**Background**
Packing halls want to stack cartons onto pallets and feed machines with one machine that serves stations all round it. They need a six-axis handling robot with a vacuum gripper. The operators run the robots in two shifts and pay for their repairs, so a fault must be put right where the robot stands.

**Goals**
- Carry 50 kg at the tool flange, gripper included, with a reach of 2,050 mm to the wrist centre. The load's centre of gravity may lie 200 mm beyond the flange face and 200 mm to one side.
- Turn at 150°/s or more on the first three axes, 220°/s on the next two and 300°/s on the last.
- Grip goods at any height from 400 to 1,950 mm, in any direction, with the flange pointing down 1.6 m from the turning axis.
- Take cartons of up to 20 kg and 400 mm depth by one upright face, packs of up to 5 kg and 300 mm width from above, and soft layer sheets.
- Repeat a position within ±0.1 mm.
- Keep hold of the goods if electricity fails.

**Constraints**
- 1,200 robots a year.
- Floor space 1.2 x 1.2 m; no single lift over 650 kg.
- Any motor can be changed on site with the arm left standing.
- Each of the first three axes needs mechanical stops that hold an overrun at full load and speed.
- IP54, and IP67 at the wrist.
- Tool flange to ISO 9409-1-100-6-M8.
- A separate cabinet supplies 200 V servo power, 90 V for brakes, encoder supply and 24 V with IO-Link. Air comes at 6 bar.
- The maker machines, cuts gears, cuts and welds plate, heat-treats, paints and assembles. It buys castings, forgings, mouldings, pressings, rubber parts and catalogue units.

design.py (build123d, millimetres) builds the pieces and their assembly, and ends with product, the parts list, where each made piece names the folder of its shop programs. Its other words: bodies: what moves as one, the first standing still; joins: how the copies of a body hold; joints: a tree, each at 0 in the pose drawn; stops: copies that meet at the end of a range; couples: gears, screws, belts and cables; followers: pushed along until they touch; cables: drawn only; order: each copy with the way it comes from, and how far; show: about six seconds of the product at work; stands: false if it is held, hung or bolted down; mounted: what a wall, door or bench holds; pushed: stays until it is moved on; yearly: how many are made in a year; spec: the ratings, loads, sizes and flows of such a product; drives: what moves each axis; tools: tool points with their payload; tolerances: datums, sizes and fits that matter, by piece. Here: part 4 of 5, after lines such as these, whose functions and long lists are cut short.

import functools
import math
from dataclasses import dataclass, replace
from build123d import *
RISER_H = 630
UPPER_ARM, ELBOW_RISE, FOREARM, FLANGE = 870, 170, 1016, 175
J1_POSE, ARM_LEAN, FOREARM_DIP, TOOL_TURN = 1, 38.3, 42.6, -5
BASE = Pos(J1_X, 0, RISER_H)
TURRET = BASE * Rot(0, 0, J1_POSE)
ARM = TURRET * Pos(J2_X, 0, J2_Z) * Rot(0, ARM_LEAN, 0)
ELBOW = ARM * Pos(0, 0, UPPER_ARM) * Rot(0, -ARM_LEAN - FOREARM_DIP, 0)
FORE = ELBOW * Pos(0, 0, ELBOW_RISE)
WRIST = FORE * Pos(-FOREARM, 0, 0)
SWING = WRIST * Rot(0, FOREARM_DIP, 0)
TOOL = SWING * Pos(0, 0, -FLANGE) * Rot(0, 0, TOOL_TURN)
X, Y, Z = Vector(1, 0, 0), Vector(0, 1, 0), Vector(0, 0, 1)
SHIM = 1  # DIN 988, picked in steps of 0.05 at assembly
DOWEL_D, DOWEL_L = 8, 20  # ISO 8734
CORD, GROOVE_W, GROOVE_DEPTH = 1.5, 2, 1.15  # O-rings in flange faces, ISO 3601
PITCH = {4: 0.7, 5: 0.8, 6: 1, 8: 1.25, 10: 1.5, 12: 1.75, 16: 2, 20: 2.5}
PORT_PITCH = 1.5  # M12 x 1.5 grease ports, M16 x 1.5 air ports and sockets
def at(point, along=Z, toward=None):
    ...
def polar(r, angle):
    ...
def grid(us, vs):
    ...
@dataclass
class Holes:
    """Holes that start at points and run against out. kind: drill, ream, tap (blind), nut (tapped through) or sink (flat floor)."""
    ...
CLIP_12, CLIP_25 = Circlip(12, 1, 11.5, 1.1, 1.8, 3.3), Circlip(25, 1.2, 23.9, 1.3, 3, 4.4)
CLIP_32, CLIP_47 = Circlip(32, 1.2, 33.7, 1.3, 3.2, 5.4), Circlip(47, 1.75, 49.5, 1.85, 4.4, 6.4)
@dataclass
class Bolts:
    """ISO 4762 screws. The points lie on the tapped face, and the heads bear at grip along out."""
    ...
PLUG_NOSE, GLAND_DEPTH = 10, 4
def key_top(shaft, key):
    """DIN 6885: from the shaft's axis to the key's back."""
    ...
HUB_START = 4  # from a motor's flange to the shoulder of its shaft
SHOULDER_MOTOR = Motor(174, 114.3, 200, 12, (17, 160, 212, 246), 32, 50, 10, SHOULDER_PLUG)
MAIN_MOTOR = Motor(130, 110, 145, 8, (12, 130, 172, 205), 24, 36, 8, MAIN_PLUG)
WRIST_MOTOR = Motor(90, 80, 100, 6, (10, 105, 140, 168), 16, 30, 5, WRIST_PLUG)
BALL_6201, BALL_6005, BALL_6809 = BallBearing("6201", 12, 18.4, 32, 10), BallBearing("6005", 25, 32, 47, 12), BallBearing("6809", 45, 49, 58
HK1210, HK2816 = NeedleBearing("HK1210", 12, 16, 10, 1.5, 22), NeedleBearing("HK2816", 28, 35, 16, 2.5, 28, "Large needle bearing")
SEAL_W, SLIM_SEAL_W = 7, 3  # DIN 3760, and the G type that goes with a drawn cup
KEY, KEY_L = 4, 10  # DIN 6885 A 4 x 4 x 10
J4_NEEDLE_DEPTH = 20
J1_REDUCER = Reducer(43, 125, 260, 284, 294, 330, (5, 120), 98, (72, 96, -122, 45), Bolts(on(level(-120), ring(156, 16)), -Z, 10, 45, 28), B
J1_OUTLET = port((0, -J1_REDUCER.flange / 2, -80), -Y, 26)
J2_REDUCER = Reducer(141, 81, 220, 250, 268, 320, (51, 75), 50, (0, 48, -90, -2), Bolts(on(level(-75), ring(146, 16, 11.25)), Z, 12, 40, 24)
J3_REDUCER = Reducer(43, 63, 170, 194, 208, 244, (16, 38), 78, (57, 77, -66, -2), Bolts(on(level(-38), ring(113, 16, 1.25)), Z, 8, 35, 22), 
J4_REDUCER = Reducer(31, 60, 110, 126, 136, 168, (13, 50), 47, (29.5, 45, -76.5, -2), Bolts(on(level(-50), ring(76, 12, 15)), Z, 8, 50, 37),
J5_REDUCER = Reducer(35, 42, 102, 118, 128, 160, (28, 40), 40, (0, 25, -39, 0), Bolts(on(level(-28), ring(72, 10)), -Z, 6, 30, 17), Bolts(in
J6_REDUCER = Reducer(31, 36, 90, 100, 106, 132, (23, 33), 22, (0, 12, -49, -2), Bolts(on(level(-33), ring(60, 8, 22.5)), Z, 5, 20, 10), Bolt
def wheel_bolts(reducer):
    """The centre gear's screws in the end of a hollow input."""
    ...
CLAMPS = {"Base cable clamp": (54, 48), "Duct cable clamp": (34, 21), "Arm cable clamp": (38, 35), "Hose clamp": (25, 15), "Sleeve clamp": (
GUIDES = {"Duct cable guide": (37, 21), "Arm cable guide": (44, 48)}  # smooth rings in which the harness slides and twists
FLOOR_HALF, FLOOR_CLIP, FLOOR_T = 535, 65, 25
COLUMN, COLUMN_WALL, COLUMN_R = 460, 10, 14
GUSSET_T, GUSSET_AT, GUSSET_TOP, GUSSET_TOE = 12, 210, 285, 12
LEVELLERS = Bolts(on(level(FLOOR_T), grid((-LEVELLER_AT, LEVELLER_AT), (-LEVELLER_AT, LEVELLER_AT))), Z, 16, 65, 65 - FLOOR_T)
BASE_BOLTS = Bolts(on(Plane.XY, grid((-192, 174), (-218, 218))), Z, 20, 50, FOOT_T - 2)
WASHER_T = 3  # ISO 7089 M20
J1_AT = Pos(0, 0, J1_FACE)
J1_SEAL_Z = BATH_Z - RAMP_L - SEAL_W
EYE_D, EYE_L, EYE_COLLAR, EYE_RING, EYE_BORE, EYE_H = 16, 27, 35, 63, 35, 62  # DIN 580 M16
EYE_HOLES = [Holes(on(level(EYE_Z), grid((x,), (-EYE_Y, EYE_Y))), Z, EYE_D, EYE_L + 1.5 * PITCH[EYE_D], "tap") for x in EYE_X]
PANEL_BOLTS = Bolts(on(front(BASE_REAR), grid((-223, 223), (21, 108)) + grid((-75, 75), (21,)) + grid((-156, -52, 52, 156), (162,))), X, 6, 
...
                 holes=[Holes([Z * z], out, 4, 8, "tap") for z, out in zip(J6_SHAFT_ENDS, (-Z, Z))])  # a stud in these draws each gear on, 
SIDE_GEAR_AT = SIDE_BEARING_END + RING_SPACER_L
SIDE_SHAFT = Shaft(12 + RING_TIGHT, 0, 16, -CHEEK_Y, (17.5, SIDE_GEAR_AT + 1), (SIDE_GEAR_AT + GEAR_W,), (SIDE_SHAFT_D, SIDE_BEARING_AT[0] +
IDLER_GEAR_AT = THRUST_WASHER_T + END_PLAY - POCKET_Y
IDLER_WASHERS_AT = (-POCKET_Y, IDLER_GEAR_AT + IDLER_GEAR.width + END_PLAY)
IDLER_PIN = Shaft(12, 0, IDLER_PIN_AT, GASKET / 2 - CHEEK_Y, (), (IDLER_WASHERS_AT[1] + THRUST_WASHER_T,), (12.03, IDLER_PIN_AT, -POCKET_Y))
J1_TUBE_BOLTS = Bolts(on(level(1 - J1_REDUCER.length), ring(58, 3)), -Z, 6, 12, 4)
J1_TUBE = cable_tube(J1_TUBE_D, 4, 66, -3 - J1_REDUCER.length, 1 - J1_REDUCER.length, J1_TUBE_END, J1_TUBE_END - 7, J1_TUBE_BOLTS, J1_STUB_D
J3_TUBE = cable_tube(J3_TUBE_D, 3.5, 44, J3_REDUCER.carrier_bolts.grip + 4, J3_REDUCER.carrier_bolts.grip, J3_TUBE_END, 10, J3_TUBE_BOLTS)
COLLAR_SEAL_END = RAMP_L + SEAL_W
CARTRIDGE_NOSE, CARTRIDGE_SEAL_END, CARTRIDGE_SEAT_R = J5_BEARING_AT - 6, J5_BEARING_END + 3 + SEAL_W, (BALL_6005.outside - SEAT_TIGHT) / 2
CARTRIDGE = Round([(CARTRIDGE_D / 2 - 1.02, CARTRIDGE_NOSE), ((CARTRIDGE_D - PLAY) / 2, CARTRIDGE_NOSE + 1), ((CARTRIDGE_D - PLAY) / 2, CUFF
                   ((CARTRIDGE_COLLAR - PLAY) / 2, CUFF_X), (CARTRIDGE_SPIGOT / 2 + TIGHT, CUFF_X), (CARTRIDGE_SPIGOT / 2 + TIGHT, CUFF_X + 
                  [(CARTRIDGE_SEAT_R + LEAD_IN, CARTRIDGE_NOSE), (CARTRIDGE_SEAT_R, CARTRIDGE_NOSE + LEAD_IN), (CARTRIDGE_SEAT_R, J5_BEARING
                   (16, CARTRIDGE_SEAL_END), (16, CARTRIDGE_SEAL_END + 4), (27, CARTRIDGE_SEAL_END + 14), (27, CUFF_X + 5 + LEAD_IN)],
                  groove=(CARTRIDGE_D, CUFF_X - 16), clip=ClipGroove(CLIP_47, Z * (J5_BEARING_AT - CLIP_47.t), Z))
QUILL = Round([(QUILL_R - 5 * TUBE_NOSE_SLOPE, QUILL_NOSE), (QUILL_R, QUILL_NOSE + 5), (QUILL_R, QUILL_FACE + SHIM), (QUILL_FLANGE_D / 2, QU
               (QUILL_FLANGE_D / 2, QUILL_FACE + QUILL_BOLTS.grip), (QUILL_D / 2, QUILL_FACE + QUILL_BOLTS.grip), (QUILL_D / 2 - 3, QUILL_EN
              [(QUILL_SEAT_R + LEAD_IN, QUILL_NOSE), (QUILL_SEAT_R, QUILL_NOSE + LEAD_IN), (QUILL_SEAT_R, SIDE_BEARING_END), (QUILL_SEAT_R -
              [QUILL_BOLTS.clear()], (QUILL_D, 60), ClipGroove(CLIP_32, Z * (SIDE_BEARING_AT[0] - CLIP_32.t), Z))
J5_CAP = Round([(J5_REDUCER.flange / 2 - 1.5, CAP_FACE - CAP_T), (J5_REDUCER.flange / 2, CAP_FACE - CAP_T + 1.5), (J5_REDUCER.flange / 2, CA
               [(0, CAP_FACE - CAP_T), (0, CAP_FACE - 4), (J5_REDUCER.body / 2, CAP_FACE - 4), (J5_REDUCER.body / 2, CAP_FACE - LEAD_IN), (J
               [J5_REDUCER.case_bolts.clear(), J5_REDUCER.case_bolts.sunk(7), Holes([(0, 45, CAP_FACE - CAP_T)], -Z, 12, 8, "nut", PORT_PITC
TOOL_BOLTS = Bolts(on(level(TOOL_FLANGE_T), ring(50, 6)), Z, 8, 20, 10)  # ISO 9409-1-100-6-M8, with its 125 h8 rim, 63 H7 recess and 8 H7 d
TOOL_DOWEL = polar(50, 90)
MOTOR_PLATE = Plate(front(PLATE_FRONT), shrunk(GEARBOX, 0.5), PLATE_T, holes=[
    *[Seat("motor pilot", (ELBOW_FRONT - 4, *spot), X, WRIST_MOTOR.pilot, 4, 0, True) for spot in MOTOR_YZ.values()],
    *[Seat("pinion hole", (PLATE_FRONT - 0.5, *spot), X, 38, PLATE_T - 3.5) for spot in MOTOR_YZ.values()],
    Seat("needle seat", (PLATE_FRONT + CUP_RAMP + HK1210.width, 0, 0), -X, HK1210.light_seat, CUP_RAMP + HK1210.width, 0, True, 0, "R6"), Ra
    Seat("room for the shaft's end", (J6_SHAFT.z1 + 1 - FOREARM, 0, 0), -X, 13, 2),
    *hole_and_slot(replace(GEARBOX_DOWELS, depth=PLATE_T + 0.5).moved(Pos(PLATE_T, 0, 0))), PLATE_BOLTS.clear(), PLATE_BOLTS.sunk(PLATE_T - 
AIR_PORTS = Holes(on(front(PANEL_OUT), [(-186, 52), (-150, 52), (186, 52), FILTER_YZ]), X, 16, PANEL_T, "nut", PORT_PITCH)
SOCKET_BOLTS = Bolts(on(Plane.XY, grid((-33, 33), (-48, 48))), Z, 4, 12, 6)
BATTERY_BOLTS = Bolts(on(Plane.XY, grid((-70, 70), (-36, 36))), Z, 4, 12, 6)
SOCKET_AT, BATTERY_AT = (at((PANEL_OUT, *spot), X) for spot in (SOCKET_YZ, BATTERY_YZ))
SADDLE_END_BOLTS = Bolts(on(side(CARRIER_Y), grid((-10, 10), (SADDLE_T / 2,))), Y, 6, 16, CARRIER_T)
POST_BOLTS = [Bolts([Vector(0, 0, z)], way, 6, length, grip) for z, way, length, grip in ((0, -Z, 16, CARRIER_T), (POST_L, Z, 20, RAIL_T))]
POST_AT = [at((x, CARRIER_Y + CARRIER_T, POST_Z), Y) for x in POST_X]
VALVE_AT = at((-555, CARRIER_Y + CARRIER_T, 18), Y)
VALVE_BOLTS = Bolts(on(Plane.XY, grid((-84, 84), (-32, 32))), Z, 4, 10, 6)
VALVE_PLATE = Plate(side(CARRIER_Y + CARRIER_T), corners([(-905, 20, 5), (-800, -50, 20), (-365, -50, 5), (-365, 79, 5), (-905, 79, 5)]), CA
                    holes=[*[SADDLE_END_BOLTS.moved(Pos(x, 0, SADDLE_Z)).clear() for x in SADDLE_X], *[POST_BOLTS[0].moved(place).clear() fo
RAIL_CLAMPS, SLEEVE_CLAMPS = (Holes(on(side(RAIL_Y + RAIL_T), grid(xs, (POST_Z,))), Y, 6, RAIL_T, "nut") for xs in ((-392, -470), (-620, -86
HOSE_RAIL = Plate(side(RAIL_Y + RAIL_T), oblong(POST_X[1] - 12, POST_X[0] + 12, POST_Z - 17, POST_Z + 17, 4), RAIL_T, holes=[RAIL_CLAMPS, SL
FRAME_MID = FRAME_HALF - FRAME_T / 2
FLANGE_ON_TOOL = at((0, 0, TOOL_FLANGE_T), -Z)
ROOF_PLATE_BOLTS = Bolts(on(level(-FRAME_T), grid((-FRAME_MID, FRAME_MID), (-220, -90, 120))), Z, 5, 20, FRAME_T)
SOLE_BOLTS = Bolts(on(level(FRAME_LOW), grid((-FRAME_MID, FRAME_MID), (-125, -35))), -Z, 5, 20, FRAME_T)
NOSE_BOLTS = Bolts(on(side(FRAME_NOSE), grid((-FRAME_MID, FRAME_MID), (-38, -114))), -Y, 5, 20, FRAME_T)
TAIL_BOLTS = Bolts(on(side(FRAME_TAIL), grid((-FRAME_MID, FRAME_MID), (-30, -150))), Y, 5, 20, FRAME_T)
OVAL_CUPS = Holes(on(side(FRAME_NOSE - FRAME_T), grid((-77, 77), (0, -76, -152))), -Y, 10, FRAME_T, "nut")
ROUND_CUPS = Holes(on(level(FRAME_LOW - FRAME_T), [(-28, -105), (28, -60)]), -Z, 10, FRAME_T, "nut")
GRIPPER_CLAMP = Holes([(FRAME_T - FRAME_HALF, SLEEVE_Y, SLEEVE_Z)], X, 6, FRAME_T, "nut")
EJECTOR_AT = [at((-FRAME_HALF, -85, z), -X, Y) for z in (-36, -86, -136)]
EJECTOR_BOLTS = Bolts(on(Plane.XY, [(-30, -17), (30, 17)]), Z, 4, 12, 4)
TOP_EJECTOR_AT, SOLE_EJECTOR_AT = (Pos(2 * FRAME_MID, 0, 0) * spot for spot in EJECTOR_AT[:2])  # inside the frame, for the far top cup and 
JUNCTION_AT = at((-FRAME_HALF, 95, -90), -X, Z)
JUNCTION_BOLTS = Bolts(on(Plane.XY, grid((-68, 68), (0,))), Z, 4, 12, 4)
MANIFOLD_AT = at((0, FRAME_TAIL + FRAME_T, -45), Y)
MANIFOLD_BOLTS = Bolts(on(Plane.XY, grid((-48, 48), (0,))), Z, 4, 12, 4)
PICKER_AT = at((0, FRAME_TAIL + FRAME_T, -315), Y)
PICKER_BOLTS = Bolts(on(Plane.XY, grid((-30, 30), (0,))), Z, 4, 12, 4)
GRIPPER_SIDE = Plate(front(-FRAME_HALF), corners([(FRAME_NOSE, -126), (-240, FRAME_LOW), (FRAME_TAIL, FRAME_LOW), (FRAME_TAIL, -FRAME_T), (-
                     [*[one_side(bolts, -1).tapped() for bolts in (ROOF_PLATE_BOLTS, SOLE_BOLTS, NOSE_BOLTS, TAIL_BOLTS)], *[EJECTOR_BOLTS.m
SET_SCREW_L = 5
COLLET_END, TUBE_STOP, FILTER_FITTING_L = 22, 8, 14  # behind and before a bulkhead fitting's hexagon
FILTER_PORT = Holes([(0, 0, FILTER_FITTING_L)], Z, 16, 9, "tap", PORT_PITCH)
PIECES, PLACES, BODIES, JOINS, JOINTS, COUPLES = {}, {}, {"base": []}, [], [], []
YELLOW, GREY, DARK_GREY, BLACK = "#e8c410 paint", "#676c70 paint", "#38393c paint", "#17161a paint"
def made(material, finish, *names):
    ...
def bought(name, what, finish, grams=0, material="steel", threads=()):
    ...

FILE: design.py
def stud(d, length, fine=0):
    return [{"male": True, "d": d, "pitch": fine or PITCH[d], "from": [0, 0, 0], "to": [0, 0, -length]}]


def threads(holes):
    return [{"male": False, "d": holes.d, "pitch": holes.pitch, "from": list(p), "to": list(Vector(p) - holes.out * holes.depth)} for p in holes.points]


def place(name, body, *places):
    """Sets copies of a piece on a body, and gives their names."""
    before = len(PLACES.setdefault(name, []))
    PLACES[name] += places
    names = [f"{name}-{before + k + 1}" for k in range(len(places))]
    BODIES.setdefault(body, []).extend(names)
    return names


def way(frame, direction=Z):
    return (frame * Pos(direction)).position - frame.position


def put(names, frame, direction=Z, travel=60):
    return {"put": names, "from": list(way(frame, direction)), "travel": travel}


def fit(name, body, frame, direction=Z, travel=60):
    return put(place(name, body, frame), frame, direction, travel)


def screw(bolts, body, frame, travel=0):
    name = f"Screw M{bolts.d}x{bolts.length}"
    bought(name, f"ISO4762 M{bolts.d}x{bolts.length}", "blackened steel")
    return put(place(name, body, *[frame * at(p, bolts.out) for p in bolts.lifted(bolts.grip)]), frame, bolts.out, travel or bolts.length + 5)


def screw_along_tube(bolts, body, frame):
    """Screws of a flange on the forearm: each is brought up beside the tube, and driven along it."""
    names = screw(bolts, body, frame)["put"]
    return [{"put": [name], "path": [list(way(frame, bolts.out * (bolts.length + 4))), list(way(frame, (0, p.Y, p.Z)))]} for name, p in zip(names, bolts.points)]


def screw_along_hub(bolts, body, frame):
    """Screws on the back of the wrist's disc: each is brought in between disc and cheek, from above or below the neck, and driven along the hub."""
    names = screw(bolts, body, frame)["put"]
    return [{"put": [name], "path": [list(way(frame, bolts.out * (bolts.length + bolts.d + 4))), list(way(frame, (HUB_R, 0, 3 * p.Z)))]} for name, p in zip(names, bolts.points)]


def group(name, steps, frame, direction=Z, travel=100):
    return [{"group": name, "steps": steps}, put([f"@{name}"], frame, direction, travel)]


def joined(step, other, how="press"):
    JOINS.extend([name, other, how] for name in step["put"])
    return step


def hinge(name, carrier, body, frame, limits=None):
    JOINTS.append({"name": name, "type": "hinge", "on": carrier, "moves": body, "at": list(frame.position), "axis": list(way(frame)), **({"range": limits} if limits else {})})


def meshed(frame, teeth, mate, mate_teeth, pitch_point):
    """frame, turned until its gear's teeth lie in the gaps of the mate's, and its turns for one of the mate's."""
    angle, mate_angle = (math.degrees(math.atan2(p.Y, p.X)) for p in ((f.inverse() * Pos(pitch_point)).position for f in (frame, mate)))
    hand = math.copysign(1, way(frame, polar(1, angle + 90) + (0,)).dot(way(mate, polar(1, mate_angle + 90) + (0,))))
    return frame * Rot(0, 0, angle - hand * mate_angle * mate_teeth / teeth + 180 / teeth), hand * mate_teeth / teeth


def couple(follows, drive, ratio, follower, driver, **more):
    COUPLES.append({"follows": follows, "drive": drive, "ratio": ratio, "between": [follower, driver], **more})


made("mild steel S235", GREY, "Floor plate", "Column", "Long gusset", "Short gusset", "Top plate")
made("ductile iron", DARK_GREY, "Base")
made("ductile iron", YELLOW, "Turret", "Upper arm")
made("aluminium A356", YELLOW, "Motor cover", "Duct cover", "Cable shroud", "Elbow housing", "Elbow top cover", "Gear case", "Forearm", "Wrist body", "Swing housing")
made("aluminium 6061-T6", YELLOW, "Duct plate", "Motor plate", "Collar", "Trough lid", "Arm cover", "Elbow side cover", "Wrist cover")
made("mild steel S235", YELLOW, "J1 stop", "J3 buffer")
made("steel C45", YELLOW, "J3 stop")
made("mild steel S235", BLACK, "Connector plate")
made("alloy steel 42CrMo4", "bright steel", "J1 wheel", "J3 wheel", "J4 wheel", "J5 wheel", "J6 wheel", "J1 pinion", "J3 pinion", "J4 pinion", "J5 pinion", "J6 pinion", "Side gear", "Idler gear")
made("case-hardening steel 16MnCr5", "bright steel", "Large bevel", "Small bevel", "Side shaft", "Idler pin")
made("hardened shaft steel", "bright steel", "J5 shaft", "J6 shaft")
made("steel C45", "bright steel", "Quill", "Buffer peg")
made("steel C45", "blackened steel", "J1 tube", "J3 tube", "Tool flange", "J5 cap", "Stop guide", "Ring spacer", "J1 pinion washer", "Pinion washer")
made("aluminium 6061-T6", "aluminium", "Cartridge", "Lay spacer", "Saddle", "Valve plate", "Hose post", "Hose rail", "Gripper top", "Gripper side", "Gripper sole", "Cup plate", "Gripper tail")
made("rubber NBR", "black rubber", "Panel gasket", "Rim gasket", "Arm gasket", "Roof gasket", "Side gasket", "Wrist gasket", "Lid gasket", "Trough gasket", "Duct gasket")
made("foam", "black rubber", "Shroud gasket")  # closed-cell EPDM, self-adhesive
made("acetal (POM)", "black plastic", "Duct bush")
made("alloy steel 42CrMo4", "blackened steel", "Stop dog")
for bearing in (BALL_6201, BALL_6005):
    for part in ("inner", "outer"):
        bought(f"Bearing {bearing.name} {part} ring", f"BEARING {bearing.name}", "bright steel")
for part, grams in (("inner", 14), ("outer", 26)):
    bought(f"Bearing 6809 {part} ring", "thin deep groove ball bearing 6809, 45 x 58 x 7, 6.6 kN dynamic, 6.1 kN static", "bright steel", grams)
for bearing, grams in ((HK1210, 4.6), (HK2816, 29)):
    for part, share in (("cup", 0.55), ("needles", 0.45)):
        bought(f"{bearing.piece} {part}", f"drawn cup needle bearing {bearing.name}, {bearing.bore} x {bearing.outside} x {bearing.width}", "bright steel", round(grams * share, 2))
bought("Thrust washer", "hardened axial bearing washer AS1226, 12 x 26 x 1", "bright steel", 3)
for clip, grams in ((CLIP_12, 0.5), (CLIP_25, 1.9), (CLIP_32, 2.2), (CLIP_47, 6.1)):
    kind = "shaft circlip DIN 471" if clip.groove < clip.d else "bore circlip DIN 472"
    bought(f"Circlip {clip.d}", f"{kind} {clip.d} x {clip.t}, groove {clip.groove} x {clip.width}", "blackened steel", grams, "spring steel")
    PIECES[f"Circlip {clip.d}"]["flexible"] = True
for bore, outer, grams in ((12, 18, 1.1), (25, 35, 3.7), (45, 55, 6.1)):
    bought(f"Shim {bore}", f"shim ring {bore} x {outer} x {SHIM}, steel, DIN 988", "bright steel", grams)
bought("Shaft seal 12x18", "rotary shaft seal G 12x18x3, NBR", "black rubber", 0.9, "rubber")
bought("V-ring", "axial shaft seal V-80A, NBR, stretched on from a free bore of 72", "black rubber", 12, "rubber")
for size, grams in (("28x40", 10), ("45x55", 13), ("55x72", 28), ("80x100", 45)):
    bought(f"Shaft seal {size}", f"rotary shaft seal {size}x7, type A, FKM", "black rubber", grams, "rubber")
bought("Key", "parallel key DIN6885 A 4 x 4 x 10, steel C45", "bright steel", 1.15, "steel C45")
for name, length in (("Dowel", DOWEL_L), ("Long dowel", LONG_DOWEL_L)):
    bought(name, f"hardened dowel pin {DOWEL_D} m6 x {length}, steel, ISO 8734", "bright steel", round(0.39 * length, 1), "hardened steel, 60 HRC")
bought("Eye bolt", "eye bolt DIN580 M16, 700 kg, steel C15E, zinc-plated", "zinc steel", 273, "forged steel C15E", stud(EYE_D, EYE_L))
bought("Eye shim", f"shim washer {EYE_D + 1} x {EYE_COLLAR} x {SHIM}, steel, zinc-plated", "zinc steel", 5.8)
bought("Set screw", f"ISO4026 M5x{SET_SCREW_L}", "blackened steel")
bought("Lock nut", "ISO4032 M16", "blackened steel")
bought("Base washer", "ISO7089 M20", "blackened steel")
bought("Sealing cap", "rubber-coated end cap 24 x 7, NBR", "black rubber", 5, "rubber")
bought("Earth lug", "right-angle ring terminal M6 for 4 mm2", "copper", 2, "copper")
bought("Grease plug", "taper screw plug DIN906 M12x1.5", "blackened steel", 7, threads=stud(12, 8, PORT_PITCH))
bought("Air fitting", "self-sealing push-in bulkhead fitting M16x1.5, 10 mm tube outside, 8 mm inside, 10 bar", "chrome", 45, "brass", stud(16, 8, PORT_PITCH))
bought("Filter fitting", "push-in bulkhead fitting M16x1.5, female M16x1.5 with sealing ring outside, 8 mm tube inside, 10 bar", "chrome", 35, "brass", stud(16, 8, PORT_PITCH) + threads(FILTER_PORT))
bought("Tool socket", "circular panel socket M16x1.5 with its plug, 5 poles, 24 V 2 A", "black plastic", 40, "zinc", stud(16, 8, PORT_PITCH))
bought("Air filter", "air filter regulator with inlet coupling, 10 bar, on a steel nipple M16x1.5", "white plastic", 620, "PBT-GF30", stud(16, 8, PORT_PITCH))
bought("Main socket", "heavy-duty panel socket with two latches and ten modules: 4 x 70 A, 6 x 40 A and 12 x 16 A at 500 V, 48 x 10 A at 250 V, earth on its frame", "zinc steel", 600, "aluminium A380")
bought("Battery box", "battery box with four 1.5 V alkaline C cells and a 0.5 A fuse, 6 V", "black plastic", 420, "ABS")
bought("Valve unit", "solenoid valve terminal with IO-Link node (class B, 5 poles) under a cover, one two-coil 5/2 valve and five with a spring return, 24 V 6 W", "white plastic", 1300, "aluminium A380")
bought("Ejector", "vacuum ejector with vacuum switch, 6 bar, 90 l/min, 85 kPa, 24 V", "#3b3fa0 plastic", 130, "PA6", threads(Holes([(-45, 0, 20)], -X, 10, 9)))
bought("Vacuum filter", "inline vacuum filter M10 with a Y-piece for two 6 mm tubes", "white plastic", 35, "PC", stud(10, 8))
bought("Junction box", "IO-Link hub (class B, 5 poles), 8 ports M12, each with two inputs or 0.5 A outputs, 24 V", "#17483a plastic", 320, "PBT-GF30")
bought("Manifold", "valve manifold, four normally open 2/2 solenoid valves, the first with two outlets, and two through ways, 6 bar, 24 V 3 W", "dark grey plastic", 600, "aluminium A380")
bought("Picker", "pneumatic pin gripper, 6 bar", "#4f6fa8 paint", 480, "aluminium A380")
bought("Oval cup", "oval suction cup 100 x 40, NBR, M10 swivel stud", "black rubber", 70, "rubber", stud(10, 16))
bought("Bellows cup", "bellows suction cup 54, polyurethane, M10", "#27459a plastic", 60, "rubber", stud(10, 14))
for name, grams in zip(CLAMPS, (50, 28, 45, 20, 17)):
    bought(name, f"padded cable clamp {CLAMPS[name][0]} on an M6 stud, {CLAMPS[name][1]} high", "zinc steel", grams, threads=stud(6, 8))
for name, grams in zip(GUIDES, (14, 22)):
    bought(name, f"smooth polyamide cable guide ring {GUIDES[name][0]} on a steel M6 stud, {GUIDES[name][1]} high", "black plastic", grams, threads=stud(6, 8))
bought("Bumper", f"urethane stop block {BUMPER_L} x {BUMPER_T} x {BUMPER_H}, 95 Shore A, with steel sleeves", "black plastic", 100, "TPU")

MOTORS = {"Shoulder": (SHOULDER_MOTOR, "200 V 4.5 kW, 26 N m, 76 N m peak", 26), "Main": (MAIN_MOTOR, "200 V 2.7 kW, 12 N m, 40 N m peak", 12), "Wrist": (WRIST_MOTOR, "200 V 1 kW, 3.5 N m, 9 N m peak", 4.6)}  # kg
for size, (motor, rating, kg) in MOTORS.items():
    for part, finish, share in (("frame", BLACK, 0.2), ("stator", "copper", 0.4), ("rotor", "bright steel", 0.23), ("bearing", "bright steel", 0.01), ("brake", "blackened steel", 0.14), ("encoder", "#c0281e plastic", 0.01)):
        bought(f"{size} motor {part}", f"AC servo motor {rating}, 4200 rpm, with 90 V brake, thermal protector and absolute encoder", finish, round(1000 * kg * share),
               threads=threads(motor.centre_hole) if part == "rotor" else ())
bought("Shoulder power plug", "keyed self-latching angled servo plug M40, 630 V, 4 x 70 A for phases and earth, 2 x 30 A for the brake", "zinc steel", 380, "zinc")
bought("Main power plug", "keyed self-latching angled servo plug, shell 24-10, 500 V, 7 x 46 A for phases, earth and brake", "zinc steel", 190, "aluminium A380")
bought("Wrist power plug", "keyed self-latching servo plug M17, 630 V, 4 x 20 A for phases and earth, 2 x 3 A for the brake", "zinc steel", 55, "zinc")
bought("Encoder plug", "keyed self-latching plug M12, shielded, 8 poles, 30 V 2 A", "zinc steel", 20, "zinc")
REDUCERS = {"J1": (J1_REDUCER, 3100, 62), "J2": (J2_REDUCER, 3100, 35), "J3": (J3_REDUCER, 1400, 16), "J4": (J4_REDUCER, 330, 7.5), "J5": (J5_REDUCER, 280, 4.2), "J6": (J6_REDUCER, 190, 2.5)}  # N m, kg
MOMENT = {"J1": 8800, "J2": 7000, "J3": 3900, "J4": 1660, "J5": 1400, "J6": 780}
for joint, (reducer, torque, kg) in REDUCERS.items():
    tapped = {"case": threads(reducer.case_bolts.tapped()) + threads(J1_OUTLET[0]) if joint == "J1" else [], "input": threads(wheel_bolts(reducer).tapped()) if joint in ("J1", "J3") else [],
              "carrier": threads(J1_TUBE_BOLTS.tapped()) if joint == "J1" else threads(J5_FACE_BOLTS.tapped()) if joint == "J5" else threads(reducer.carrier_bolts.tapped())}
    for part, finish, share in (("case", BLACK, 0.29), ("carrier", "blackened steel", 0.42), ("input", "bright steel", 0.02 if joint == "J2" else 0.05), ("disc", "bright steel", 0.085), ("crank", "bright steel", 0.007), ("bearing", "bright steel", 0.02), ("seal", "black rubber", 0.004)):
        bought(f"{joint} reducer {part}", f"cycloidal reducer {torque} N m, {reducer.ratio}:1, with oil seals and main bearings for a moment of {MOMENT[joint]} N m, twice that at its peak", finish, round(1000 * kg * share), "rubber" if part == "seal" else "steel", tapped.get(part, ()))


def fit_o_ring(bore, body, frame, direction=Z, travel=60):
    bought(f"O-ring {bore}", f"ORING {bore}x{CORD}", "black rubber")
    return fit(f"O-ring {bore}", body, frame, direction, travel)


def fit_o_rings(grooves, frame, *bodies):
    return [fit_o_ring(groove.bore, body, frame * groove.plane.offset(-GROOVE_DEPTH / 2).location) for groove, body in zip(grooves, bodies)]


def fit_sleeve(name, shape, body, frame, direction, travel, *more):
    """A turned piece goes in with the O-ring in its groove, after any more steps on the bench."""
    d, z = shape.groove
    return group(name.lower(), [fit(name, body, frame), fit_o_ring(d - 2.5, body, frame * Pos(0, 0, z), -direction, 130), *more], frame, direction, travel)


def fit_plugs(body, frame, *holes):
    return [fit_each("Grease plug", body, frame, hole, 15) for hole in holes]


def fit_motor(size, joint, body, frame, rotor, pinion=None):
    """The steps that put a motor, with its pinion, on its seat."""
    motor, name = MOTORS[size][0], f"{size} motor"
    unit = [copy for part in ("stator", "frame", "brake", "encoder") for copy in place(f"{name} {part}", body, frame)]
    chain = [body, *[f"{joint} rotor with {other}" for other in TURNS_WITH.get(joint, ())], f"{joint} rotor"]
    for carrier, turning in zip(chain, chain[1:]):
        hinge(turning, carrier, turning, rotor)
    for spot, turning in zip(motor.bearings, chain[1:-1] + [body, body]):
        unit += place(f"{name} bearing", turning, frame * spot)
    unit += place(f"{name} rotor", chain[-1], rotor)
    DRIVEN_BY[joint] = [unit[0], unit[-1]]
    steps = [put(unit, frame, -Z, 65), *fit_o_rings(motor.o_rings, frame, body)]
    if pinion:
        seat = rotor * Pos(0, 0, HUB_START + pinion.hub[1])
        steps.append(fit(f"{joint} pinion", chain[-1], seat))
        if pinion.washer:
            hole = motor.centre_hole
            grip = HUB_START + pinion.hub[1] + pinion.washer_at + pinion.washer.thickness - motor.reach
            steps += [fit("J1 pinion washer" if joint == "J1" else "Pinion washer", chain[-1], seat * Pos(0, 0, pinion.washer_at)),
                      screw(Bolts(hole.points, Z, hole.d, 5 * math.ceil((grip + 1.8 * hole.d) / 5), grip), chain[-1], rotor)]
        else:
            steps.append(fit("Set screw", chain[-1], seat * at((-pinion.shaft / 2 - SET_SCREW_L, 0, pinion.set_screw.points[0].Z), -X), Z, 15))
    # A plug is pushed home by hand, and its latch springs into the socket's groove.
    PLUGS_AT[joint] = [frame * where for where in motor.sockets]
    for plug, where, holder, clear in zip((f"{size} power plug", "Encoder plug"), PLUGS_AT[joint], unit[2:], (2, 5)):
        PLUG_STEPS.append(joined(fit(plug, body, where, Z, PLUG_NOSE + clear), holder, "snap"))
    return group(f"{joint} motor", steps, frame, -Z, 65) + [screw(motor.bolts, body, frame, motor.lengths[-1] + 60)]


def fit_reducer(joint, case, carrier, shaft):
    """The steps that lay out a reducer with its O-rings; each of case, carrier and shaft is (body, frame)."""
    reducer, name = REDUCERS[joint][0], f"{joint} reducer"
    unit = place(f"{name} case", *case) + place(f"{name} seal", *case) + place(f"{name} bearing", case[0], *[case[1] * p for p in reducer.bearings])
    unit += place(f"{name} carrier", *carrier) + place(f"{name} disc", carrier[0], *[carrier[1] * p for p in reducer.discs])
    unit += place(f"{name} crank", carrier[0], *[carrier[1] * Pos(*spot) for spot in reducer.cranks]) + place(f"{name} input", *shaft)
    return [put(unit, case[1]), *fit_o_rings(reducer.o_rings, case[1], case[0], carrier[0], carrier[0]), fit_dowel(*carrier, reducer.dowel, Z, f"{name} carrier-1"),
            *[fit_dowel(*case, point, -Z, f"{name} case-1") for point in reducer.case_dowels]]


def fit_dowel(body, frame, point, out, holder):
    return joined(fit("Dowel", body, frame * at(point - out * DOWEL_L / 2, out), Z, 15), holder)


def fit_bearing(bearing, frame, housing, shaft, direction, travel=60):
    """housing and shaft are (body, copy); a floating bearing has no copy in its housing."""
    rings = place(f"Bearing {bearing.name} outer ring", housing[0], frame) + place(f"Bearing {bearing.name} inner ring", shaft[0], frame)
    JOINS.extend([ring, seat, "press"] for ring, seat in zip(rings, (housing[1], shaft[1])) if seat)
    return put(rings, frame, direction, travel)


def fit_needles(frame, housing, cage, direction=Z, bearing=HK1210):
    """housing is (body, copy)."""
    middle = frame * Pos(0, 0, bearing.width / 2)
    parts = place(f"{bearing.piece} cup", housing[0], middle) + place(f"{bearing.piece} needles", cage, middle)
    JOINS.append([parts[0], housing[1], "press"])
    return put(parts, frame, direction, 80)


def fit_along(body, frame, direction, *stack):
    """Slides rings (name, z) along a shaft, one after the other."""
    return [fit(name, body, frame * Pos(0, 0, z), direction) for name, z in stack]


def fit_clip(clip, body, frame, z, holder, direction=Z):
    return joined(fit(f"Circlip {clip.d}", body, frame * Pos(0, 0, z) * Rot(0, 0, 180), direction), holder, "snap")


def press_key(d, z, copy, body, frame):
    return joined(fit("Key", body, frame * at((key_top(d, KEY) - KEY, 0, z + KEY_L / 2), X, Z), Z, 5), copy)


def fit_key(shaft, copy, body, frame, end):
    return press_key(shaft.d, shaft.keys[end], copy, body, frame)


def fit_input_key(joint, frame):
    reducer = REDUCERS[joint][0]
    return press_key(reducer.input[1], reducer.key_at, f"{joint} reducer input-1", f"{joint} input", frame)


def fit_each(name, body, frame, holes, travel=30, toward=None):
    return put(place(name, body, *[frame * at(p, holes.out, toward) for p in holes.points]), frame, holes.out, travel)


# ---------------------------------------------------------------- the six axes and their gear trains
DRIVEN_BY, PLUGS_AT, PLUG_STEPS = {}, {}, []
TURNS_WITH = {"J5": ["J4"], "J6": ["J4", "J5"]}
J5_POSE = FOREARM_DIP - 90
hinge("J1", "base", "turret", TURRET * J1_AT, [-180 - J1_POSE, 180 - J1_POSE])
hinge("J2", "turret", "upper arm", ARM * J2_ON_ARM, [ARM_LEAN - J2_REAR, ARM_LEAN + J2_FRONT])
hinge("J3", "upper arm", "elbow", ELBOW * at((0, J3_FACE, 0), Y), J3_RANGE)
hinge("J4", "elbow", "forearm", FORE * J4_AT, [-360, 360])
hinge("J5", "forearm", "wrist", WRIST * at((0, 0, 0), Y), [-125 - J5_POSE, 125 - J5_POSE])
hinge("J6", "wrist", "tool", SWING * J6_AT, [TOOL_TURN - 360, TOOL_TURN + 360])

DOG_AT = BASE * Pos(STOP_R, 0, WELL_Z)
JOINTS.append({"name": "stop dog", "type": "slide", "on": "base", "moves": "stop dog", "at": list(DOG_AT.position), "axis": list(Y), "range": [-DOG_TRAVEL, DOG_TRAVEL]})

J1_INPUT, J3_INPUT = TURRET * J1_AT, ELBOW * J3_AT
J1_WHEEL_AT, J3_WHEEL_AT = TURRET * Pos(0, 0, J1_WHEEL_Z), ELBOW * at((0, J3_WHEEL_Y, 0), Y)
J5_INPUT, J6_INPUT = WRIST * at((0, 0, 0), Y), SWING * at((0, 0, LAY_Z), -Z)


def spur_mesh(frame, gear, mate, mate_gear):
    return meshed(frame, gear.teeth, mate, mate_gear.teeth, (frame.position + mate.position) / 2)


def bevel_mesh(frame, mate, gear):
    return meshed(frame, gear.teeth, mate, gear.teeth, frame.position + way(frame) + way(mate))


J1_ROTOR, J1_STAGE = spur_mesh(TURRET * J1_MOTOR_AT, J1_PINION, J1_WHEEL_AT, J1_WHEEL)
J3_ROTOR, J3_STAGE = spur_mesh(ELBOW * J3_MOTOR_AT, J3_PINION, J3_WHEEL_AT, J3_WHEEL)
J5_SHAFT_AT, J5_BEVELS = bevel_mesh(WRIST * at((0, 0, 0), X), J5_INPUT, LARGE_BEVEL)
J5_ROTOR, J5_STAGE = spur_mesh(FORE * WRIST_MOTOR_AT["J5"], J5_PINION, J5_SHAFT_AT, J5_WHEEL)
J4_ROTOR, J4_STAGE = spur_mesh(FORE * WRIST_MOTOR_AT["J4"], J4_PINION, J5_SHAFT_AT, J4_WHEEL)
J4_INPUT = J5_SHAFT_AT * at((0, 0, FOREARM + J4_FACE), -Z)
LAY_AT, LAY_BEVELS = bevel_mesh(SWING * at((0, 0, LAY_Z), -Y), J6_INPUT, SMALL_BEVEL)
IDLER_AT, IDLER_STAGE = spur_mesh(SWING * at((0, 0, IDLER_Z), -Y), IDLER_GEAR, LAY_AT, SIDE_GEAR)
CROSS_AT, CROSS_STAGE = spur_mesh(SWING * at((0, 0, 0), -Y), SIDE_GEAR, IDLER_AT, IDLER_GEAR)
J6_SHAFT_AT, CROSS_BEVELS = bevel_mesh(WRIST * at((0, 0, 0), X), CROSS_AT, SMALL_BEVEL)
J6_ROTOR, J6_STAGE = spur_mesh(FORE * WRIST_MOTOR_AT["J6"], J6_PINION, J6_SHAFT_AT, J6_WHEEL)

for name, carrier, frame in (("J1 input", "turret", J1_WHEEL_AT), ("J3 input", "elbow", J3_WHEEL_AT), ("J4 input", "elbow", J4_INPUT), ("J5 input", "wrist", J5_INPUT), ("J6 input", "wrist", J6_INPUT),
                             ("J5 shaft", "forearm", J5_SHAFT_AT), ("J6 shaft with J5", "forearm", J6_SHAFT_AT), ("J6 shaft", "J6 shaft with J5", J6_SHAFT_AT), ("cross shaft", "wrist", CROSS_AT), ("idler", "wrist", IDLER_AT), ("lay shaft", "wrist", LAY_AT)):
    hinge(name, carrier, name, frame)
for joint, (reducer, torque, kg) in REDUCERS.items():
    couple("J2 rotor" if joint == "J2" else f"{joint} input", joint, reducer.ratio - (joint == "J5"), f"{joint} reducer input-1", f"{joint} reducer carrier-1", unit=True)  # at J5 the case is the output, and the input is counted from it
couple("J1 rotor", "J1 input", J1_STAGE, "J1 pinion-1", "J1 wheel-1")
couple("J3 rotor", "J3 input", J3_STAGE, "J3 pinion-1", "J3 wheel-1")
couple("J4 rotor", "J4 input", -J4_STAGE, "J4 pinion-1", "J4 wheel-1")
couple("J5 shaft", "J5", J5_BEVELS * J5_REDUCER.ratio, "Large bevel-1", "Large bevel-2")
couple("J5 rotor", "J5 shaft", J5_STAGE, "J5 pinion-1", "J5 wheel-1")
couple("lay shaft", "J6 input", LAY_BEVELS, "Small bevel-2", "Small bevel-4")
couple("idler", "lay shaft", IDLER_STAGE, "Idler gear-1", "Side gear-1")
couple("cross shaft", "idler", CROSS_STAGE, "Side gear-2", "Idler gear-1")
couple("J6 shaft", "cross shaft", CROSS_BEVELS, "Small bevel-1", "Small bevel-3")
couple("J6 rotor", "J6 shaft", J6_STAGE, "J6 pinion-1", "J6 wheel-1")
# The wrist is coupled: J4 carries both drive shafts round, and J5 rolls the cross shaft's bevel gear on its mate.
# Each shaft or rotor has one turn, the sum of these shares; a hinge for each share, with a bearing as its body
couple("J5 rotor with J4", "J4", -J5_STAGE, "J5 pinion-1", "J5 wheel-1")
couple("J6 rotor with J4", "J4", -J6_STAGE, "J6 pinion-1", "J6 wheel-1")
couple("J6 shaft with J5", "J5", -CROSS_BEVELS, "Small bevel-1", "Small bevel-3")
couple("J6 rotor with J5", "J6 shaft with J5", J6_STAGE, "J6 pinion-1", "J6 wheel-1")

# ---------------------------------------------------------------- order of assembly
# Screws are of class 12.9. They and the set screws go in with thread locker, which also seals the screws of motors and reducers whose holes open into a grease bath; it is not drawn
WORLD = Pos(0, 0, 0)
RISER_STEPS = [  # MAG fillet welds
    fit("Floor plate", "base", WORLD),
    joined(fit("Column", "base", Pos(0, 0, FLOOR_T)), "Floor plate-1", "weld"),
    *[joined(joined(fit(name, "base", Rot(0, 0, angle) * Pos(COLUMN / 2, y, FLOOR_T), X), "Column-1", "weld"), "Floor plate-1", "weld")
      for name, angles in (("Long gusset", (90, 270)), ("Short gusset", (0, 180))) for angle, y in grid(angles, (-GUSSET_AT, GUSSET_AT))],
    joined(fit("Top plate", "base", Pos(0, 0, RISER_H)), "Column-1", "weld"),
    fit_each("Lock nut", "base", WORLD, LEVELLERS), screw(LEVELLERS, "base", WORLD),
]
JOINS += [[f"{name}-{k}", "Top plate-1", "weld"] for name, k in grid(("Long gusset", "Short gusset"), (1, 2, 3, 4))]
STAND_STEPS = group("stand", [  # built on its head, then turned over
    fit("Turret", "turret", TURRET), fit("J1 stop", "turret", TURRET * STOP_AT, -Z), screw(STOP_BOLT, "turret", TURRET * STOP_AT),
    *group("J1 reducer", [*fit_reducer("J1", ("base", BASE * J1_AT), ("turret", J1_INPUT), ("J1 input", J1_INPUT)),
                          fit("J1 wheel", "J1 input", J1_WHEEL_AT), screw(wheel_bolts(J1_REDUCER), "J1 input", J1_INPUT)], BASE, -Z, 140),
    screw(J1_REDUCER.carrier_bolts, "turret", J1_INPUT),
    *fit_sleeve("J1 tube", J1_TUBE, "turret", J1_INPUT, -Z, 220), screw(J1_TUBE_BOLTS, "turret", J1_INPUT),
    # two long studs in the reducer's case guide the base while its seal climbs the tube's cone
    *group("base", [fit("Base", "base", BASE), joined(fit("Shaft seal 80x100", "base", BASE * Pos(0, 0, J1_SEAL_Z)), "Base-1")], BASE, -Z, 100),
    screw(J1_REDUCER.case_bolts, "base", BASE * J1_AT), fit_each("Base cable clamp", "base", BASE, BASE_CLAMP, 120, (1, 0.5, 0)),
    fit_each("Earth lug", "base", BASE, EARTH_BOLT), screw(EARTH_BOLT, "base", BASE),
], BASE) + [
    fit_each("Base washer", "base", BASE, BASE_BOLTS.clear(), 200), screw(replace(BASE_BOLTS, grip=BASE_BOLTS.grip + WASHER_T), "base", BASE, 200),
    *[fit_each("Eye shim", "base", BASE, holes, 40) for holes in EYE_HOLES],
    *[fit("Eye bolt", "base", BASE * at(p + Z * SHIM, Z, (p.X, p.Y, 0)), Z, EYE_L + 5) for holes in EYE_HOLES for p in holes.points],
    put(place("Stop dog", "stop dog", BASE), BASE, Vector(1, 0, 0.85).normalized(), 120),
    {"put": place("Stop guide", "base", BASE), "path": [[0, 0, DOG_H + 2], [150, 0, 0]]}, screw(GUIDE_BOLTS, "base", BASE), *fit_plugs("base", BASE * J1_AT, J1_OUTLET[0]),
    fit_each("Duct cable clamp", "turret", TURRET, TROUGH_CLAMP, 90, Y), fit_each("Hose clamp", "turret", TURRET, WALL_CLAMPS),
    *fit_motor("Main", "J1", "turret", TURRET * J1_MOTOR_AT, J1_ROTOR, J1_PINION),
]
ARM_STEPS = [
    *group("J2 reducer", fit_reducer("J2", ("turret", TURRET * J2_AT), ("upper arm", ARM * J2_ON_ARM), ("J2 rotor", TURRET * J2_AT)), TURRET, -Y, 60),
    screw(J2_REDUCER.case_bolts, "turret", TURRET * J2_AT),
    *fit_motor("Shoulder", "J2", "turret", TURRET * J2_MOTOR_AT, TURRET * at(J2_MOTOR_AT.position, -Y)),
    *[step for bumper in BUMPER_AT for step in (fit("Bumper", "turret", TURRET * bumper), screw(BUMPER_BOLTS, "turret", TURRET * bumper))],
    *fit_plugs("turret", TURRET, J1_INLET, J2_INLET),
    fit("Upper arm", "upper arm", ARM, -Y, 100), screw(J2_REDUCER.carrier_bolts, "upper arm", ARM * J2_ON_ARM), *fit_plugs("upper arm", ARM, J2_OUTLET[0]),
    {"put": place("Arm cable clamp", "upper arm", ARM * ARM_CLAMP_AT), "path": [list(way(ARM, move)) for move in (Y * 10, Z * -180, Y * -110)]},
    *group("J3 stop", [fit("J3 stop", "upper arm", ARM * J3_STOP_AT), *[joined(fit("Buffer peg", "upper arm", ARM * J3_STOP_AT * buffer), "J3 stop-1") for buffer in BUFFER_AT]], ARM * J3_STOP_AT),
    screw(J3_STOP_BOLTS, "upper arm", ARM * J3_STOP_AT, 60),
    *[joined(fit("J3 buffer", "upper arm", ARM * J3_STOP_AT * buffer * Rot(180, 0, 0), -Z), f"Buffer peg-{k + 1}") for k, buffer in enumerate(BUFFER_AT)],
    *group("elbow", [
        fit("Elbow housing", "elbow", ELBOW), *fit_plugs("elbow", ELBOW, J3_PORTS[0][0], J3_PORTS[1][0]), fit_each("Arm cable clamp", "elbow", ELBOW, ELBOW_CLAMP, toward=Y),
        *[fit_each(name, "elbow", ELBOW, Holes(points, DRUM_NOSE.z_dir, 16, 0), 60) for name, points in (("Tool socket", OUTLETS[:2]), ("Air fitting", OUTLETS[2:]))],
        joined(fit("Shaft seal 55x72", "elbow", ELBOW * at((0, -42, 0), -Y), Z, 80), "Elbow housing-1"),
        *group("J3 reducer", [*fit_reducer("J3", ("elbow", J3_INPUT), ("upper arm", ARM * J3_ON_ARM), ("J3 input", J3_INPUT)),
                              fit("J3 wheel", "J3 input", J3_WHEEL_AT), screw(wheel_bolts(J3_REDUCER), "J3 input", J3_INPUT)], J3_INPUT),
        screw(J3_REDUCER.case_bolts, "elbow", J3_INPUT),
        *fit_motor("Main", "J3", "elbow", ELBOW * J3_MOTOR_AT, J3_ROTOR, J3_PINION),
    ], ELBOW, Y),
    screw(J3_REDUCER.carrier_bolts, "upper arm", ARM * J3_ON_ARM),
    *fit_sleeve("J3 tube", J3_TUBE, "upper arm", ARM * J3_ON_ARM, Z, 220), screw(J3_TUBE_BOLTS, "upper arm", ARM * J3_ON_ARM), fit_each("Arm cable guide", "upper arm", ARM, ARM_GUIDE, 100, Z),
]
CARTRIDGE_AT = WRIST * at((0, 0, 0), X)
FOREARM_STEPS = group("forearm", [
    fit("Gear case", "elbow", FORE),
    *group("J4 reducer", [*fit_reducer("J4", ("elbow", FORE * J4_AT), ("forearm", FORE * J4_AT), ("J4 input", J4_INPUT)),
                          fit_input_key("J4", J4_INPUT), joined(fit("J4 wheel", "J4 input", J5_SHAFT_AT * Pos(0, 0, WHEEL_AT["J4"])), "J4 reducer input-1"),
                          fit_needles(J4_INPUT * Pos(0, 0, J4_REDUCER.input[2] + J4_NEEDLE_DEPTH - HK2816.width), ("J4 input", "J4 reducer input-1"), "J4 input", -Z, HK2816)], J4_INPUT),
    screw(J4_REDUCER.case_bolts, "elbow", FORE * J4_AT),
    *group("collar", [fit("Collar", "forearm", FORE * J4_AT), joined(fit("Shaft seal 28x40", "forearm", FORE * J4_AT * at((0, 0, COLLAR_SEAL_END), -Z)), "Collar-1")], FORE * J4_AT),
    screw(J4_REDUCER.carrier_bolts, "forearm", FORE * J4_AT),
    fit_dowel("forearm", FORE, ROOT_DOWEL, -X, "Collar-1"), fit("Forearm", "forearm", FORE, -X), *screw_along_tube(ROOT_BOLTS, "forearm", FORE), fit_dowel("forearm", FORE, CUFF_DOWEL, -X, "Forearm-1"),
    *group("drive shafts", [
        fit("J5 shaft", "J5 shaft", J5_SHAFT_AT),
        *[fit_needles(J5_SHAFT_AT * Pos(0, 0, z), ("J5 shaft", "J5 shaft-1"), "J6 shaft with J5", out) for z, out in zip(J5_NEEDLES_AT, (-Z, Z))],
        fit_bearing(BALL_6005, J5_SHAFT_AT * Pos(0, 0, J5_BEARING_AT), ("forearm", "Cartridge-1"), ("J5 shaft", "J5 shaft-1"), -Z),
        *fit_sleeve("Cartridge", CARTRIDGE, "forearm", CARTRIDGE_AT, Z, 850, joined(fit("Shaft seal 28x40", "forearm", CARTRIDGE_AT * at((0, 0, CARTRIDGE_SEAL_END), -Z)), "Cartridge-1")),
        fit_clip(CLIP_47, "forearm", CARTRIDGE_AT, CARTRIDGE.clip.floor.Z, "Cartridge-1", -Z),
        *fit_along("J5 shaft", J5_SHAFT_AT, -Z, ("Shim 25", LARGE_BEVEL.hub[2])), fit_key(J5_SHAFT, "J5 shaft-1", "J5 shaft", J5_SHAFT_AT, 0),
        joined(fit("Large bevel", "J5 shaft", J5_SHAFT_AT, -Z), "J5 shaft-1"),
    ], J5_SHAFT_AT, -Z, 850),
    fit_clip(CLIP_25, "J5 shaft", J5_SHAFT_AT, J5_SHAFT.clips[0], "J5 shaft-1"), fit_key(J5_SHAFT, "J5 shaft-1", "J5 shaft", J5_SHAFT_AT, 1),
    joined(fit("J5 wheel", "J5 shaft", J5_SHAFT_AT * Pos(0, 0, WHEEL_AT["J5"])), "J5 shaft-1"),
    *group("J6 shaft", [
        fit("J6 shaft", "J6 shaft", J6_SHAFT_AT), fit_clip(CLIP_12, "J6 shaft", J6_SHAFT_AT, J6_SHAFT.clips[0], "J6 shaft-1", -Z),
        fit_bearing(BALL_6201, J6_SHAFT_AT * Pos(0, 0, LARGE_BEVEL.bearing_at), ("J5 shaft", None), ("J6 shaft", None), -Z),
    ], J6_SHAFT_AT, -Z, 880),
    fit_clip(CLIP_32, "J5 shaft", J5_SHAFT_AT, LARGE_BEVEL.bearing_at - CLIP_32.t, "Large bevel-1", -Z),
    *fit_along("J6 shaft", J6_SHAFT_AT, -Z, ("Shim 12", SMALL_BEVEL.hub[2] + SHIM), ("Shim 12", SMALL_BEVEL.hub[2])),
    fit_key(J6_SHAFT, "J6 shaft-1", "J6 shaft", J6_SHAFT_AT, 0), joined(fit("Small bevel", "J6 shaft", J6_SHAFT_AT, -Z), "J6 shaft-1"),
    joined(fit("Shaft seal 12x18", "J5 shaft", J5_SHAFT_AT * Pos(0, 0, SLIM_SEAL_AT)), "J5 shaft-1"),  # in sight, over a guard sleeve that covers the keyseat and the grooves
    fit_clip(CLIP_12, "J6 shaft", J6_SHAFT_AT, J6_SHAFT.clips[1], "J6 shaft-1"), fit_key(J6_SHAFT, "J6 shaft-1", "J6 shaft", J6_SHAFT_AT, 1),
    joined(fit("J6 wheel", "J6 shaft", J6_SHAFT_AT * Pos(0, 0, WHEEL_AT["J6"])), "J6 shaft-1"), fit_clip(CLIP_12, "J6 shaft", J6_SHAFT_AT, J6_SHAFT.clips[2], "J6 shaft-1"),
    joined(fit_each("Long dowel", "elbow", FORE * Pos(-LONG_DOWEL_IN, 0, 0), GEARBOX_DOWELS), "Gear case-1"), *fit_o_rings([GEARBOX_SEAL], FORE, "elbow"),
    *group("motor plate", [fit("Motor plate", "elbow", FORE), fit_needles(FORE * at((PLATE_FRONT + CUP_RAMP, 0, 0), X), ("elbow", "Motor plate-1"), "elbow", -Z)], FORE, X, 60), screw(PLATE_BOLTS, "elbow", FORE),
    *[step for joint, rotor, pinion in (("J4", J4_ROTOR, J4_PINION), ("J5", J5_ROTOR, J5_PINION), ("J6", J6_ROTOR, J6_PINION)) for step in fit_motor("Wrist", joint, "elbow", FORE * WRIST_MOTOR_AT[joint], rotor, pinion)],
], FORE, -X, 200) + [screw(GEARBOX_BOLTS, "elbow", FORE), *fit_plugs("elbow", FORE, GEARBOX_PORTS[0][0], GEARBOX_PORTS[1][0])]
JOINS.append(["Cartridge-1", "Forearm-1", "press"])  # its spigot is pressed into the forearm, and the wrist body shuts its collar in

def fit_quill(body, frame, k):
    """Both gears are pressed on at the bench. The quill then slides in by hand, and the shim under its flange sets the bevel gear's backlash."""
    shaft, seat = f"Side shaft-{k + 1}", SWING * QUILL_AT[k]
    bearing = lambda end, direction: fit_bearing(BALL_6201, frame * Pos(0, 0, SIDE_BEARING_AT[end]), ("wrist", None), (body, shaft), direction)
    return group(f"{body} quill", [
        fit("Quill", "wrist", seat),
        *group(body, [fit("Side shaft", body, frame), bearing(0, -Z), fit("Lay spacer", "wrist", frame * Pos(0, 0, SIDE_SHAFT.land[1]), Z, 80), bearing(1, Z)], frame, -Z),
        fit_clip(CLIP_32, "wrist", seat, QUILL.clip.floor.Z, f"Quill-{k + 1}", -Z),
        *fit_along(body, frame, -Z, ("Ring spacer", SMALL_BEVEL.hub[2])), fit_key(SIDE_SHAFT, shaft, body, frame, 0), joined(fit("Small bevel", body, frame, -Z), shaft),
        *fit_along(body, frame, Z, ("Ring spacer", SIDE_BEARING_END)), fit_key(SIDE_SHAFT, shaft, body, frame, 1), joined(fit("Side gear", body, frame * Pos(0, 0, SIDE_GEAR_AT)), shaft),
        fit_clip(CLIP_12, body, frame, SIDE_SHAFT.clips[0], shaft),
        fit("Shim 45", "wrist", seat * Pos(0, 0, QUILL_FACE), -Z, 70), fit_o_ring(QUILL_D - 2.5, "wrist", seat * Pos(0, 0, QUILL.groove[1]), -Z),
    ], seat) + [screw(QUILL_BOLTS, "wrist", seat)]


WRIST_STEPS = group("wrist", [
    fit("Swing housing", "wrist", SWING),
    *fit_quill("lay shaft", LAY_AT, 0),
    *group("wrist body", [fit("Wrist body", "forearm", WRIST), fit_bearing(BALL_6809, CROSS_AT * Pos(0, 0, TRUNNION_AT), ("forearm", "Wrist body-1"), ("wrist", None), -Z, 120),
                          joined(fit("Shaft seal 45x55", "forearm", CROSS_AT * at((0, 0, TRUNNION_SEAL_AT + SEAL_W), -Z), -Z), "Wrist body-1")], SWING, Z, 180),
    *fit_quill("cross shaft", CROSS_AT, 1),  # a guard cap covers the bevel gear as it passes the seal, and comes out through the J5 face
    joined(fit("Idler pin", "wrist", IDLER_AT), "Swing housing-1"), *fit_along("wrist", IDLER_AT, Z, ("Thrust washer", IDLER_WASHERS_AT[0])),
    *group("idler", [fit("Idler gear", "idler", IDLER_AT * Pos(0, 0, IDLER_GEAR_AT)),
                     fit_needles(IDLER_AT * Pos(0, 0, IDLER_GEAR_AT + (IDLER_GEAR.width - HK1210.width) / 2), ("idler", "Idler gear-1"), "idler")], IDLER_AT),
    *fit_along("wrist", IDLER_AT, Z, ("Thrust washer", IDLER_WASHERS_AT[1])), fit_clip(CLIP_12, "wrist", IDLER_AT, IDLER_PIN.clips[0], "Idler pin-1"),
    fit("Wrist gasket", "wrist", SWING, -Y), fit("Wrist cover", "wrist", SWING, -Y), screw(CHEEK_BOLTS, "wrist", SWING), *fit_plugs("wrist", SWING * Pos(0, -3, 0), CHEEK_PLUG),
    *group("J5 reducer", [*fit_reducer("J5", ("wrist", SWING * J5_AT), ("forearm", WRIST * J5_CARRIER_AT), ("J5 input", WRIST * J5_AT)),
                          *fit_along("J5 input", J5_INPUT, -Z, ("Shim 25", LARGE_BEVEL.hub[2])), fit_input_key("J5", WRIST * J5_AT), joined(fit("Large bevel", "J5 input", J5_INPUT, -Z), "J5 reducer input-1")], J5_INPUT),
    # The carrier's through screws lead from the grease bath to its face outside the O-ring, so that face is laid on anaerobic flange sealant; it is not drawn
    screw(J5_REDUCER.carrier_bolts, "forearm", WRIST * J5_CARRIER_AT), *screw_along_hub(J5_FACE_BOLTS.moved(J5_CARRIER_AT), "forearm", WRIST),
    fit("J5 cap", "wrist", SWING * J5_AT, -Z), screw(J5_REDUCER.case_bolts, "wrist", SWING * J5_AT),
    *fit_plugs("wrist", SWING * J5_AT, J5_CAP.holes[-1]), *fit_plugs("forearm", WRIST, J5_OUTLET), *fit_plugs("wrist", SWING, J6_PORTS[0][0], J6_PORTS[1][0]),
    *group("J6 reducer", [*fit_reducer("J6", ("wrist", SWING * J6_AT), ("tool", TOOL * FLANGE_ON_TOOL), ("J6 input", SWING * J6_AT)),
                          *fit_along("J6 input", J6_INPUT, -Z, ("Shim 12", SMALL_BEVEL.hub[2])), fit_input_key("J6", SWING * J6_AT), joined(fit("Small bevel", "J6 input", J6_INPUT, -Z), "J6 reducer input-1")], J6_INPUT),
    screw(J6_REDUCER.case_bolts, "wrist", SWING * J6_AT),
    *group("tool flange", [fit("Tool flange", "tool", TOOL * FLANGE_ON_TOOL),
                           fit_dowel("tool", TOOL * FLANGE_ON_TOOL, Vector(*TOOL_DOWEL, TOOL_FLANGE_T), Z, "Tool flange-1")], TOOL * FLANGE_ON_TOOL, Z, 60),
    screw(J6_REDUCER.carrier_bolts, "tool", TOOL * FLANGE_ON_TOOL),
    joined(fit("Sealing cap", "tool", TOOL * FLANGE_ON_TOOL * Pos(0, 0, 0.5)), "Tool flange-1"),
], WRIST, -X, 140) + screw_along_tube(CUFF_BOLTS, "forearm", FORE)


def fit_cover(name, seal, bolts, body, frame, travel=60):
    return [fit(piece, body, frame, bolts.out, travel) for piece in (seal, name) if piece] + [screw(bolts, body, frame)]


def fit_unit(name, bolts, body, frame):
    return [fit(name, body, frame, Z, 25), screw(bolts, body, frame)]


def fit_ejector(frame):
    return [*fit_unit("Ejector", EJECTOR_BOLTS, "tool", TOOL * frame), fit("Vacuum filter", "tool", TOOL * frame * at((-45, 0, 20), -X), Z, 12)]


DUCT_STEPS = [  # all that the harness passes through
    {"group": "shroud", "steps": [fit("Cable shroud", "upper arm", ARM), joined(fit("Shroud gasket", "upper arm", ARM, Z, 140), "Cable shroud-1", "glue")]},
    {"put": ["@shroud"], "path": [list(way(ARM, move)) for move in (Z * -3, Y * -120)]}, screw(SHROUD_BOLTS, "upper arm", ARM),
    fit("Trough gasket", "turret", TURRET, -Y),
    *group("duct plate", [fit("Duct plate", "turret", TURRET), joined(fit("Duct bush", "turret", TURRET * BUSH_AT), "Duct plate-1"),
                          joined(fit("V-ring", "turret", TURRET * BUSH_AT * Pos(0, 0, BUSH_FLANGE_T)), "Duct bush-1")], TURRET, -Y, 60),
    screw(DUCT_FOOT_BOLTS, "turret", TURRET), *[fit_each(name, "turret", TURRET, hole, toward=DUCT_RUN) for name, hole in (("Duct cable clamp", DUCT_CLAMP), ("Duct cable guide", DUCT_GUIDE))],
]
COVER_STEPS = [  # the harness is drawn in from the base with its contacts crimped on, and these then click into their plugs
    *PLUG_STEPS,
    *fit_cover("Connector plate", "Panel gasket", PANEL_BOLTS, "base", BASE),
    *fit_unit("Main socket", SOCKET_BOLTS, "base", BASE * SOCKET_AT), *fit_unit("Battery box", BATTERY_BOLTS, "base", BASE * BATTERY_AT),
    fit_each("Air fitting", "base", BASE, replace(AIR_PORTS, points=AIR_PORTS.points[:3])), *fit_along("base", BASE * at(AIR_PORTS.points[3], X), Z, ("Filter fitting", 0), ("Air filter", FILTER_FITTING_L)),
    *fit_cover("Motor cover", "Rim gasket", RIM_BOLTS, "turret", TURRET, 220),
    *fit_cover("Trough lid", "Lid gasket", LID_BOLTS, "turret", TURRET, 30),
    *fit_cover("Duct cover", "Duct gasket", DUCT_BOLTS, "turret", TURRET),
    *fit_cover("Arm cover", "Arm gasket", HEAD_BOLTS, "upper arm", ARM), *fit_plugs("upper arm", ARM, ARM_PLUG),
    *fit_cover("Elbow top cover", "Roof gasket", ROOF_BOLTS, "elbow", ELBOW, 120), *fit_cover("Elbow side cover", "Side gasket", SIDE_BOLTS, "elbow", ELBOW),
]
SADDLE_AT = [FORE * Pos(x, 0, SADDLE_Z) for x in SADDLE_X]
TOOL_STEPS = [
    *[step for frame in SADDLE_AT for step in fit_unit("Saddle", SADDLE_BOLTS, "forearm", frame)],
    *group("valve carrier", [
        fit("Valve plate", "forearm", FORE), *fit_unit("Valve unit", VALVE_BOLTS, "forearm", FORE * VALVE_AT),
        *[step for frame in POST_AT for step in fit_unit("Hose post", POST_BOLTS[0], "forearm", FORE * frame)],
        fit("Hose rail", "forearm", FORE, Y), *[screw(POST_BOLTS[1], "forearm", FORE * frame) for frame in POST_AT],
        fit_each("Hose clamp", "forearm", FORE, RAIL_CLAMPS), fit_each("Sleeve clamp", "forearm", FORE, SLEEVE_CLAMPS),
    ], FORE, Y),
    *[screw(SADDLE_END_BOLTS, "forearm", frame) for frame in SADDLE_AT],
    fit("Gripper top", "tool", TOOL, -Z), screw(TOOL_BOLTS, "tool", TOOL * FLANGE_ON_TOOL),
    *group("gripper", [
        fit("Cup plate", "tool", TOOL), fit("Gripper side", "tool", TOOL, Y),
        *group("far side", [fit("Gripper side", "tool", TOOL * Pos(2 * FRAME_MID, 0, 0)), *fit_ejector(SOLE_EJECTOR_AT), *fit_ejector(TOP_EJECTOR_AT)], TOOL, Y, 60), screw(NOSE_BOLTS, "tool", TOOL),
        *fit_cover("Gripper sole", None, SOLE_BOLTS, "tool", TOOL), *fit_cover("Gripper tail", None, TAIL_BOLTS, "tool", TOOL),
        fit_each("Oval cup", "tool", TOOL, OVAL_CUPS), fit_each("Bellows cup", "tool", TOOL, ROUND_CUPS), fit_each("Sleeve clamp", "tool", TOOL * Pos(2 * FRAME_MID, 0, 0), GRIPPER_CLAMP),
        *[step for frame in EJECTOR_AT for step in fit_ejector(frame)],
        *fit_unit("Junction box", JUNCTION_BOLTS, "tool", TOOL * JUNCTION_AT), *fit_unit("Manifold", MANIFOLD_BOLTS, "tool", TOOL * MANIFOLD_AT), *fit_unit("Picker", PICKER_BOLTS, "tool", TOOL * PICKER_AT),
    ], TOOL, -Z, 40),
    screw(ROOF_PLATE_BOLTS, "tool", TOOL),
]

# ---------------------------------------------------------------- harness and hoses
# The cabinet (left out) holds the six-axis amplifier, the brake outputs and the two-channel stop circuit, whose contactors cut the amplifier and drop all brakes.
# Everything enters at the main socket, on 18 motor, 12 brake, 24 encoder and 10 tool contacts of its 70:
#   200 V three-phase, from the amplifier: J2 motor 70 A peak (4 x 4 mm2, ETFE), J1 and J3 motors 40 A (4 x 2.5), J4 to J6 motors 15 A (4 x 0.75); the fourth core earths the frame
#   90 V, from the brake outputs: 0.4 A to each brake, one pair in each power cable
#   5 V, from the encoder inputs: 0.3 A to each encoder, with its serial pair and 6 V from the battery box, in one shielded cable each
#   24 V 2 A, from two class B ports of the cabinet's IO-Link master: two five-core cables (supply, valve supply and data) to the sockets on the elbow, and on to the valve unit's
#     node and to the junction box, a hub; two of its ports switch the manifold's four valves one by one, and the other six bring back the signals of the ejectors' vacuum switches, whose leads are not drawn
#   protective earth: 4 mm2 from the socket to its own screw in the base
# Air, 6 bar, enters at the connector plate, whose other two fittings are spare:
#   through the filter, the harness and the red hose to the gripper's manifold, whose four valves feed the ejectors, and stay open without power:
#     the first feeds one for each top oval cup, with the second branch of its filter plugged, the next two one for each lower pair,
#     and the fourth one for the two bellows cups, so that no set leaks through another
#   through the outer fitting, the harness and the black hose to the valve unit, whose first valve has two coils and works the picker; its other five are spare
ON = {"base": BASE, "turret": TURRET, "upper arm": ARM, "elbow": ELBOW, "forearm": FORE, "wrist": SWING, "tool": TOOL}
CABLES = []


def via(body, *stations):
    """Stations (point, heading) of a link, in the product's frame."""
    return [(body, (ON[body] * Pos(point)).position, way(ON[body], Vector(heading).normalized())) for point, heading in stations]


def cable(d, finish, stations):
    CABLES.append({"d": d, "finish": finish, "through": [[body, list(point), list(heading)] for body, point, heading in stations]})


def strand(trunk, r, angle):
    """The way of one cable of a bundle, r off its middle."""
    heading = trunk[0][2]
    offset, stations = way(at((0, 0, 0), heading), (*polar(r, angle), 0)), []
    for body, point, ahead in trunk:
        offset, heading = offset - (heading + ahead) * (offset.dot(ahead) / (1 + heading.dot(ahead))), ahead
        if any(point is laid[1] for laid in J3_LAY):
            offset = offset.rotate(Axis((0, 0, 0), ahead), -J3_TWIST / len(J3_LAY))
        stations.append((body, point + offset, ahead))
    return stations
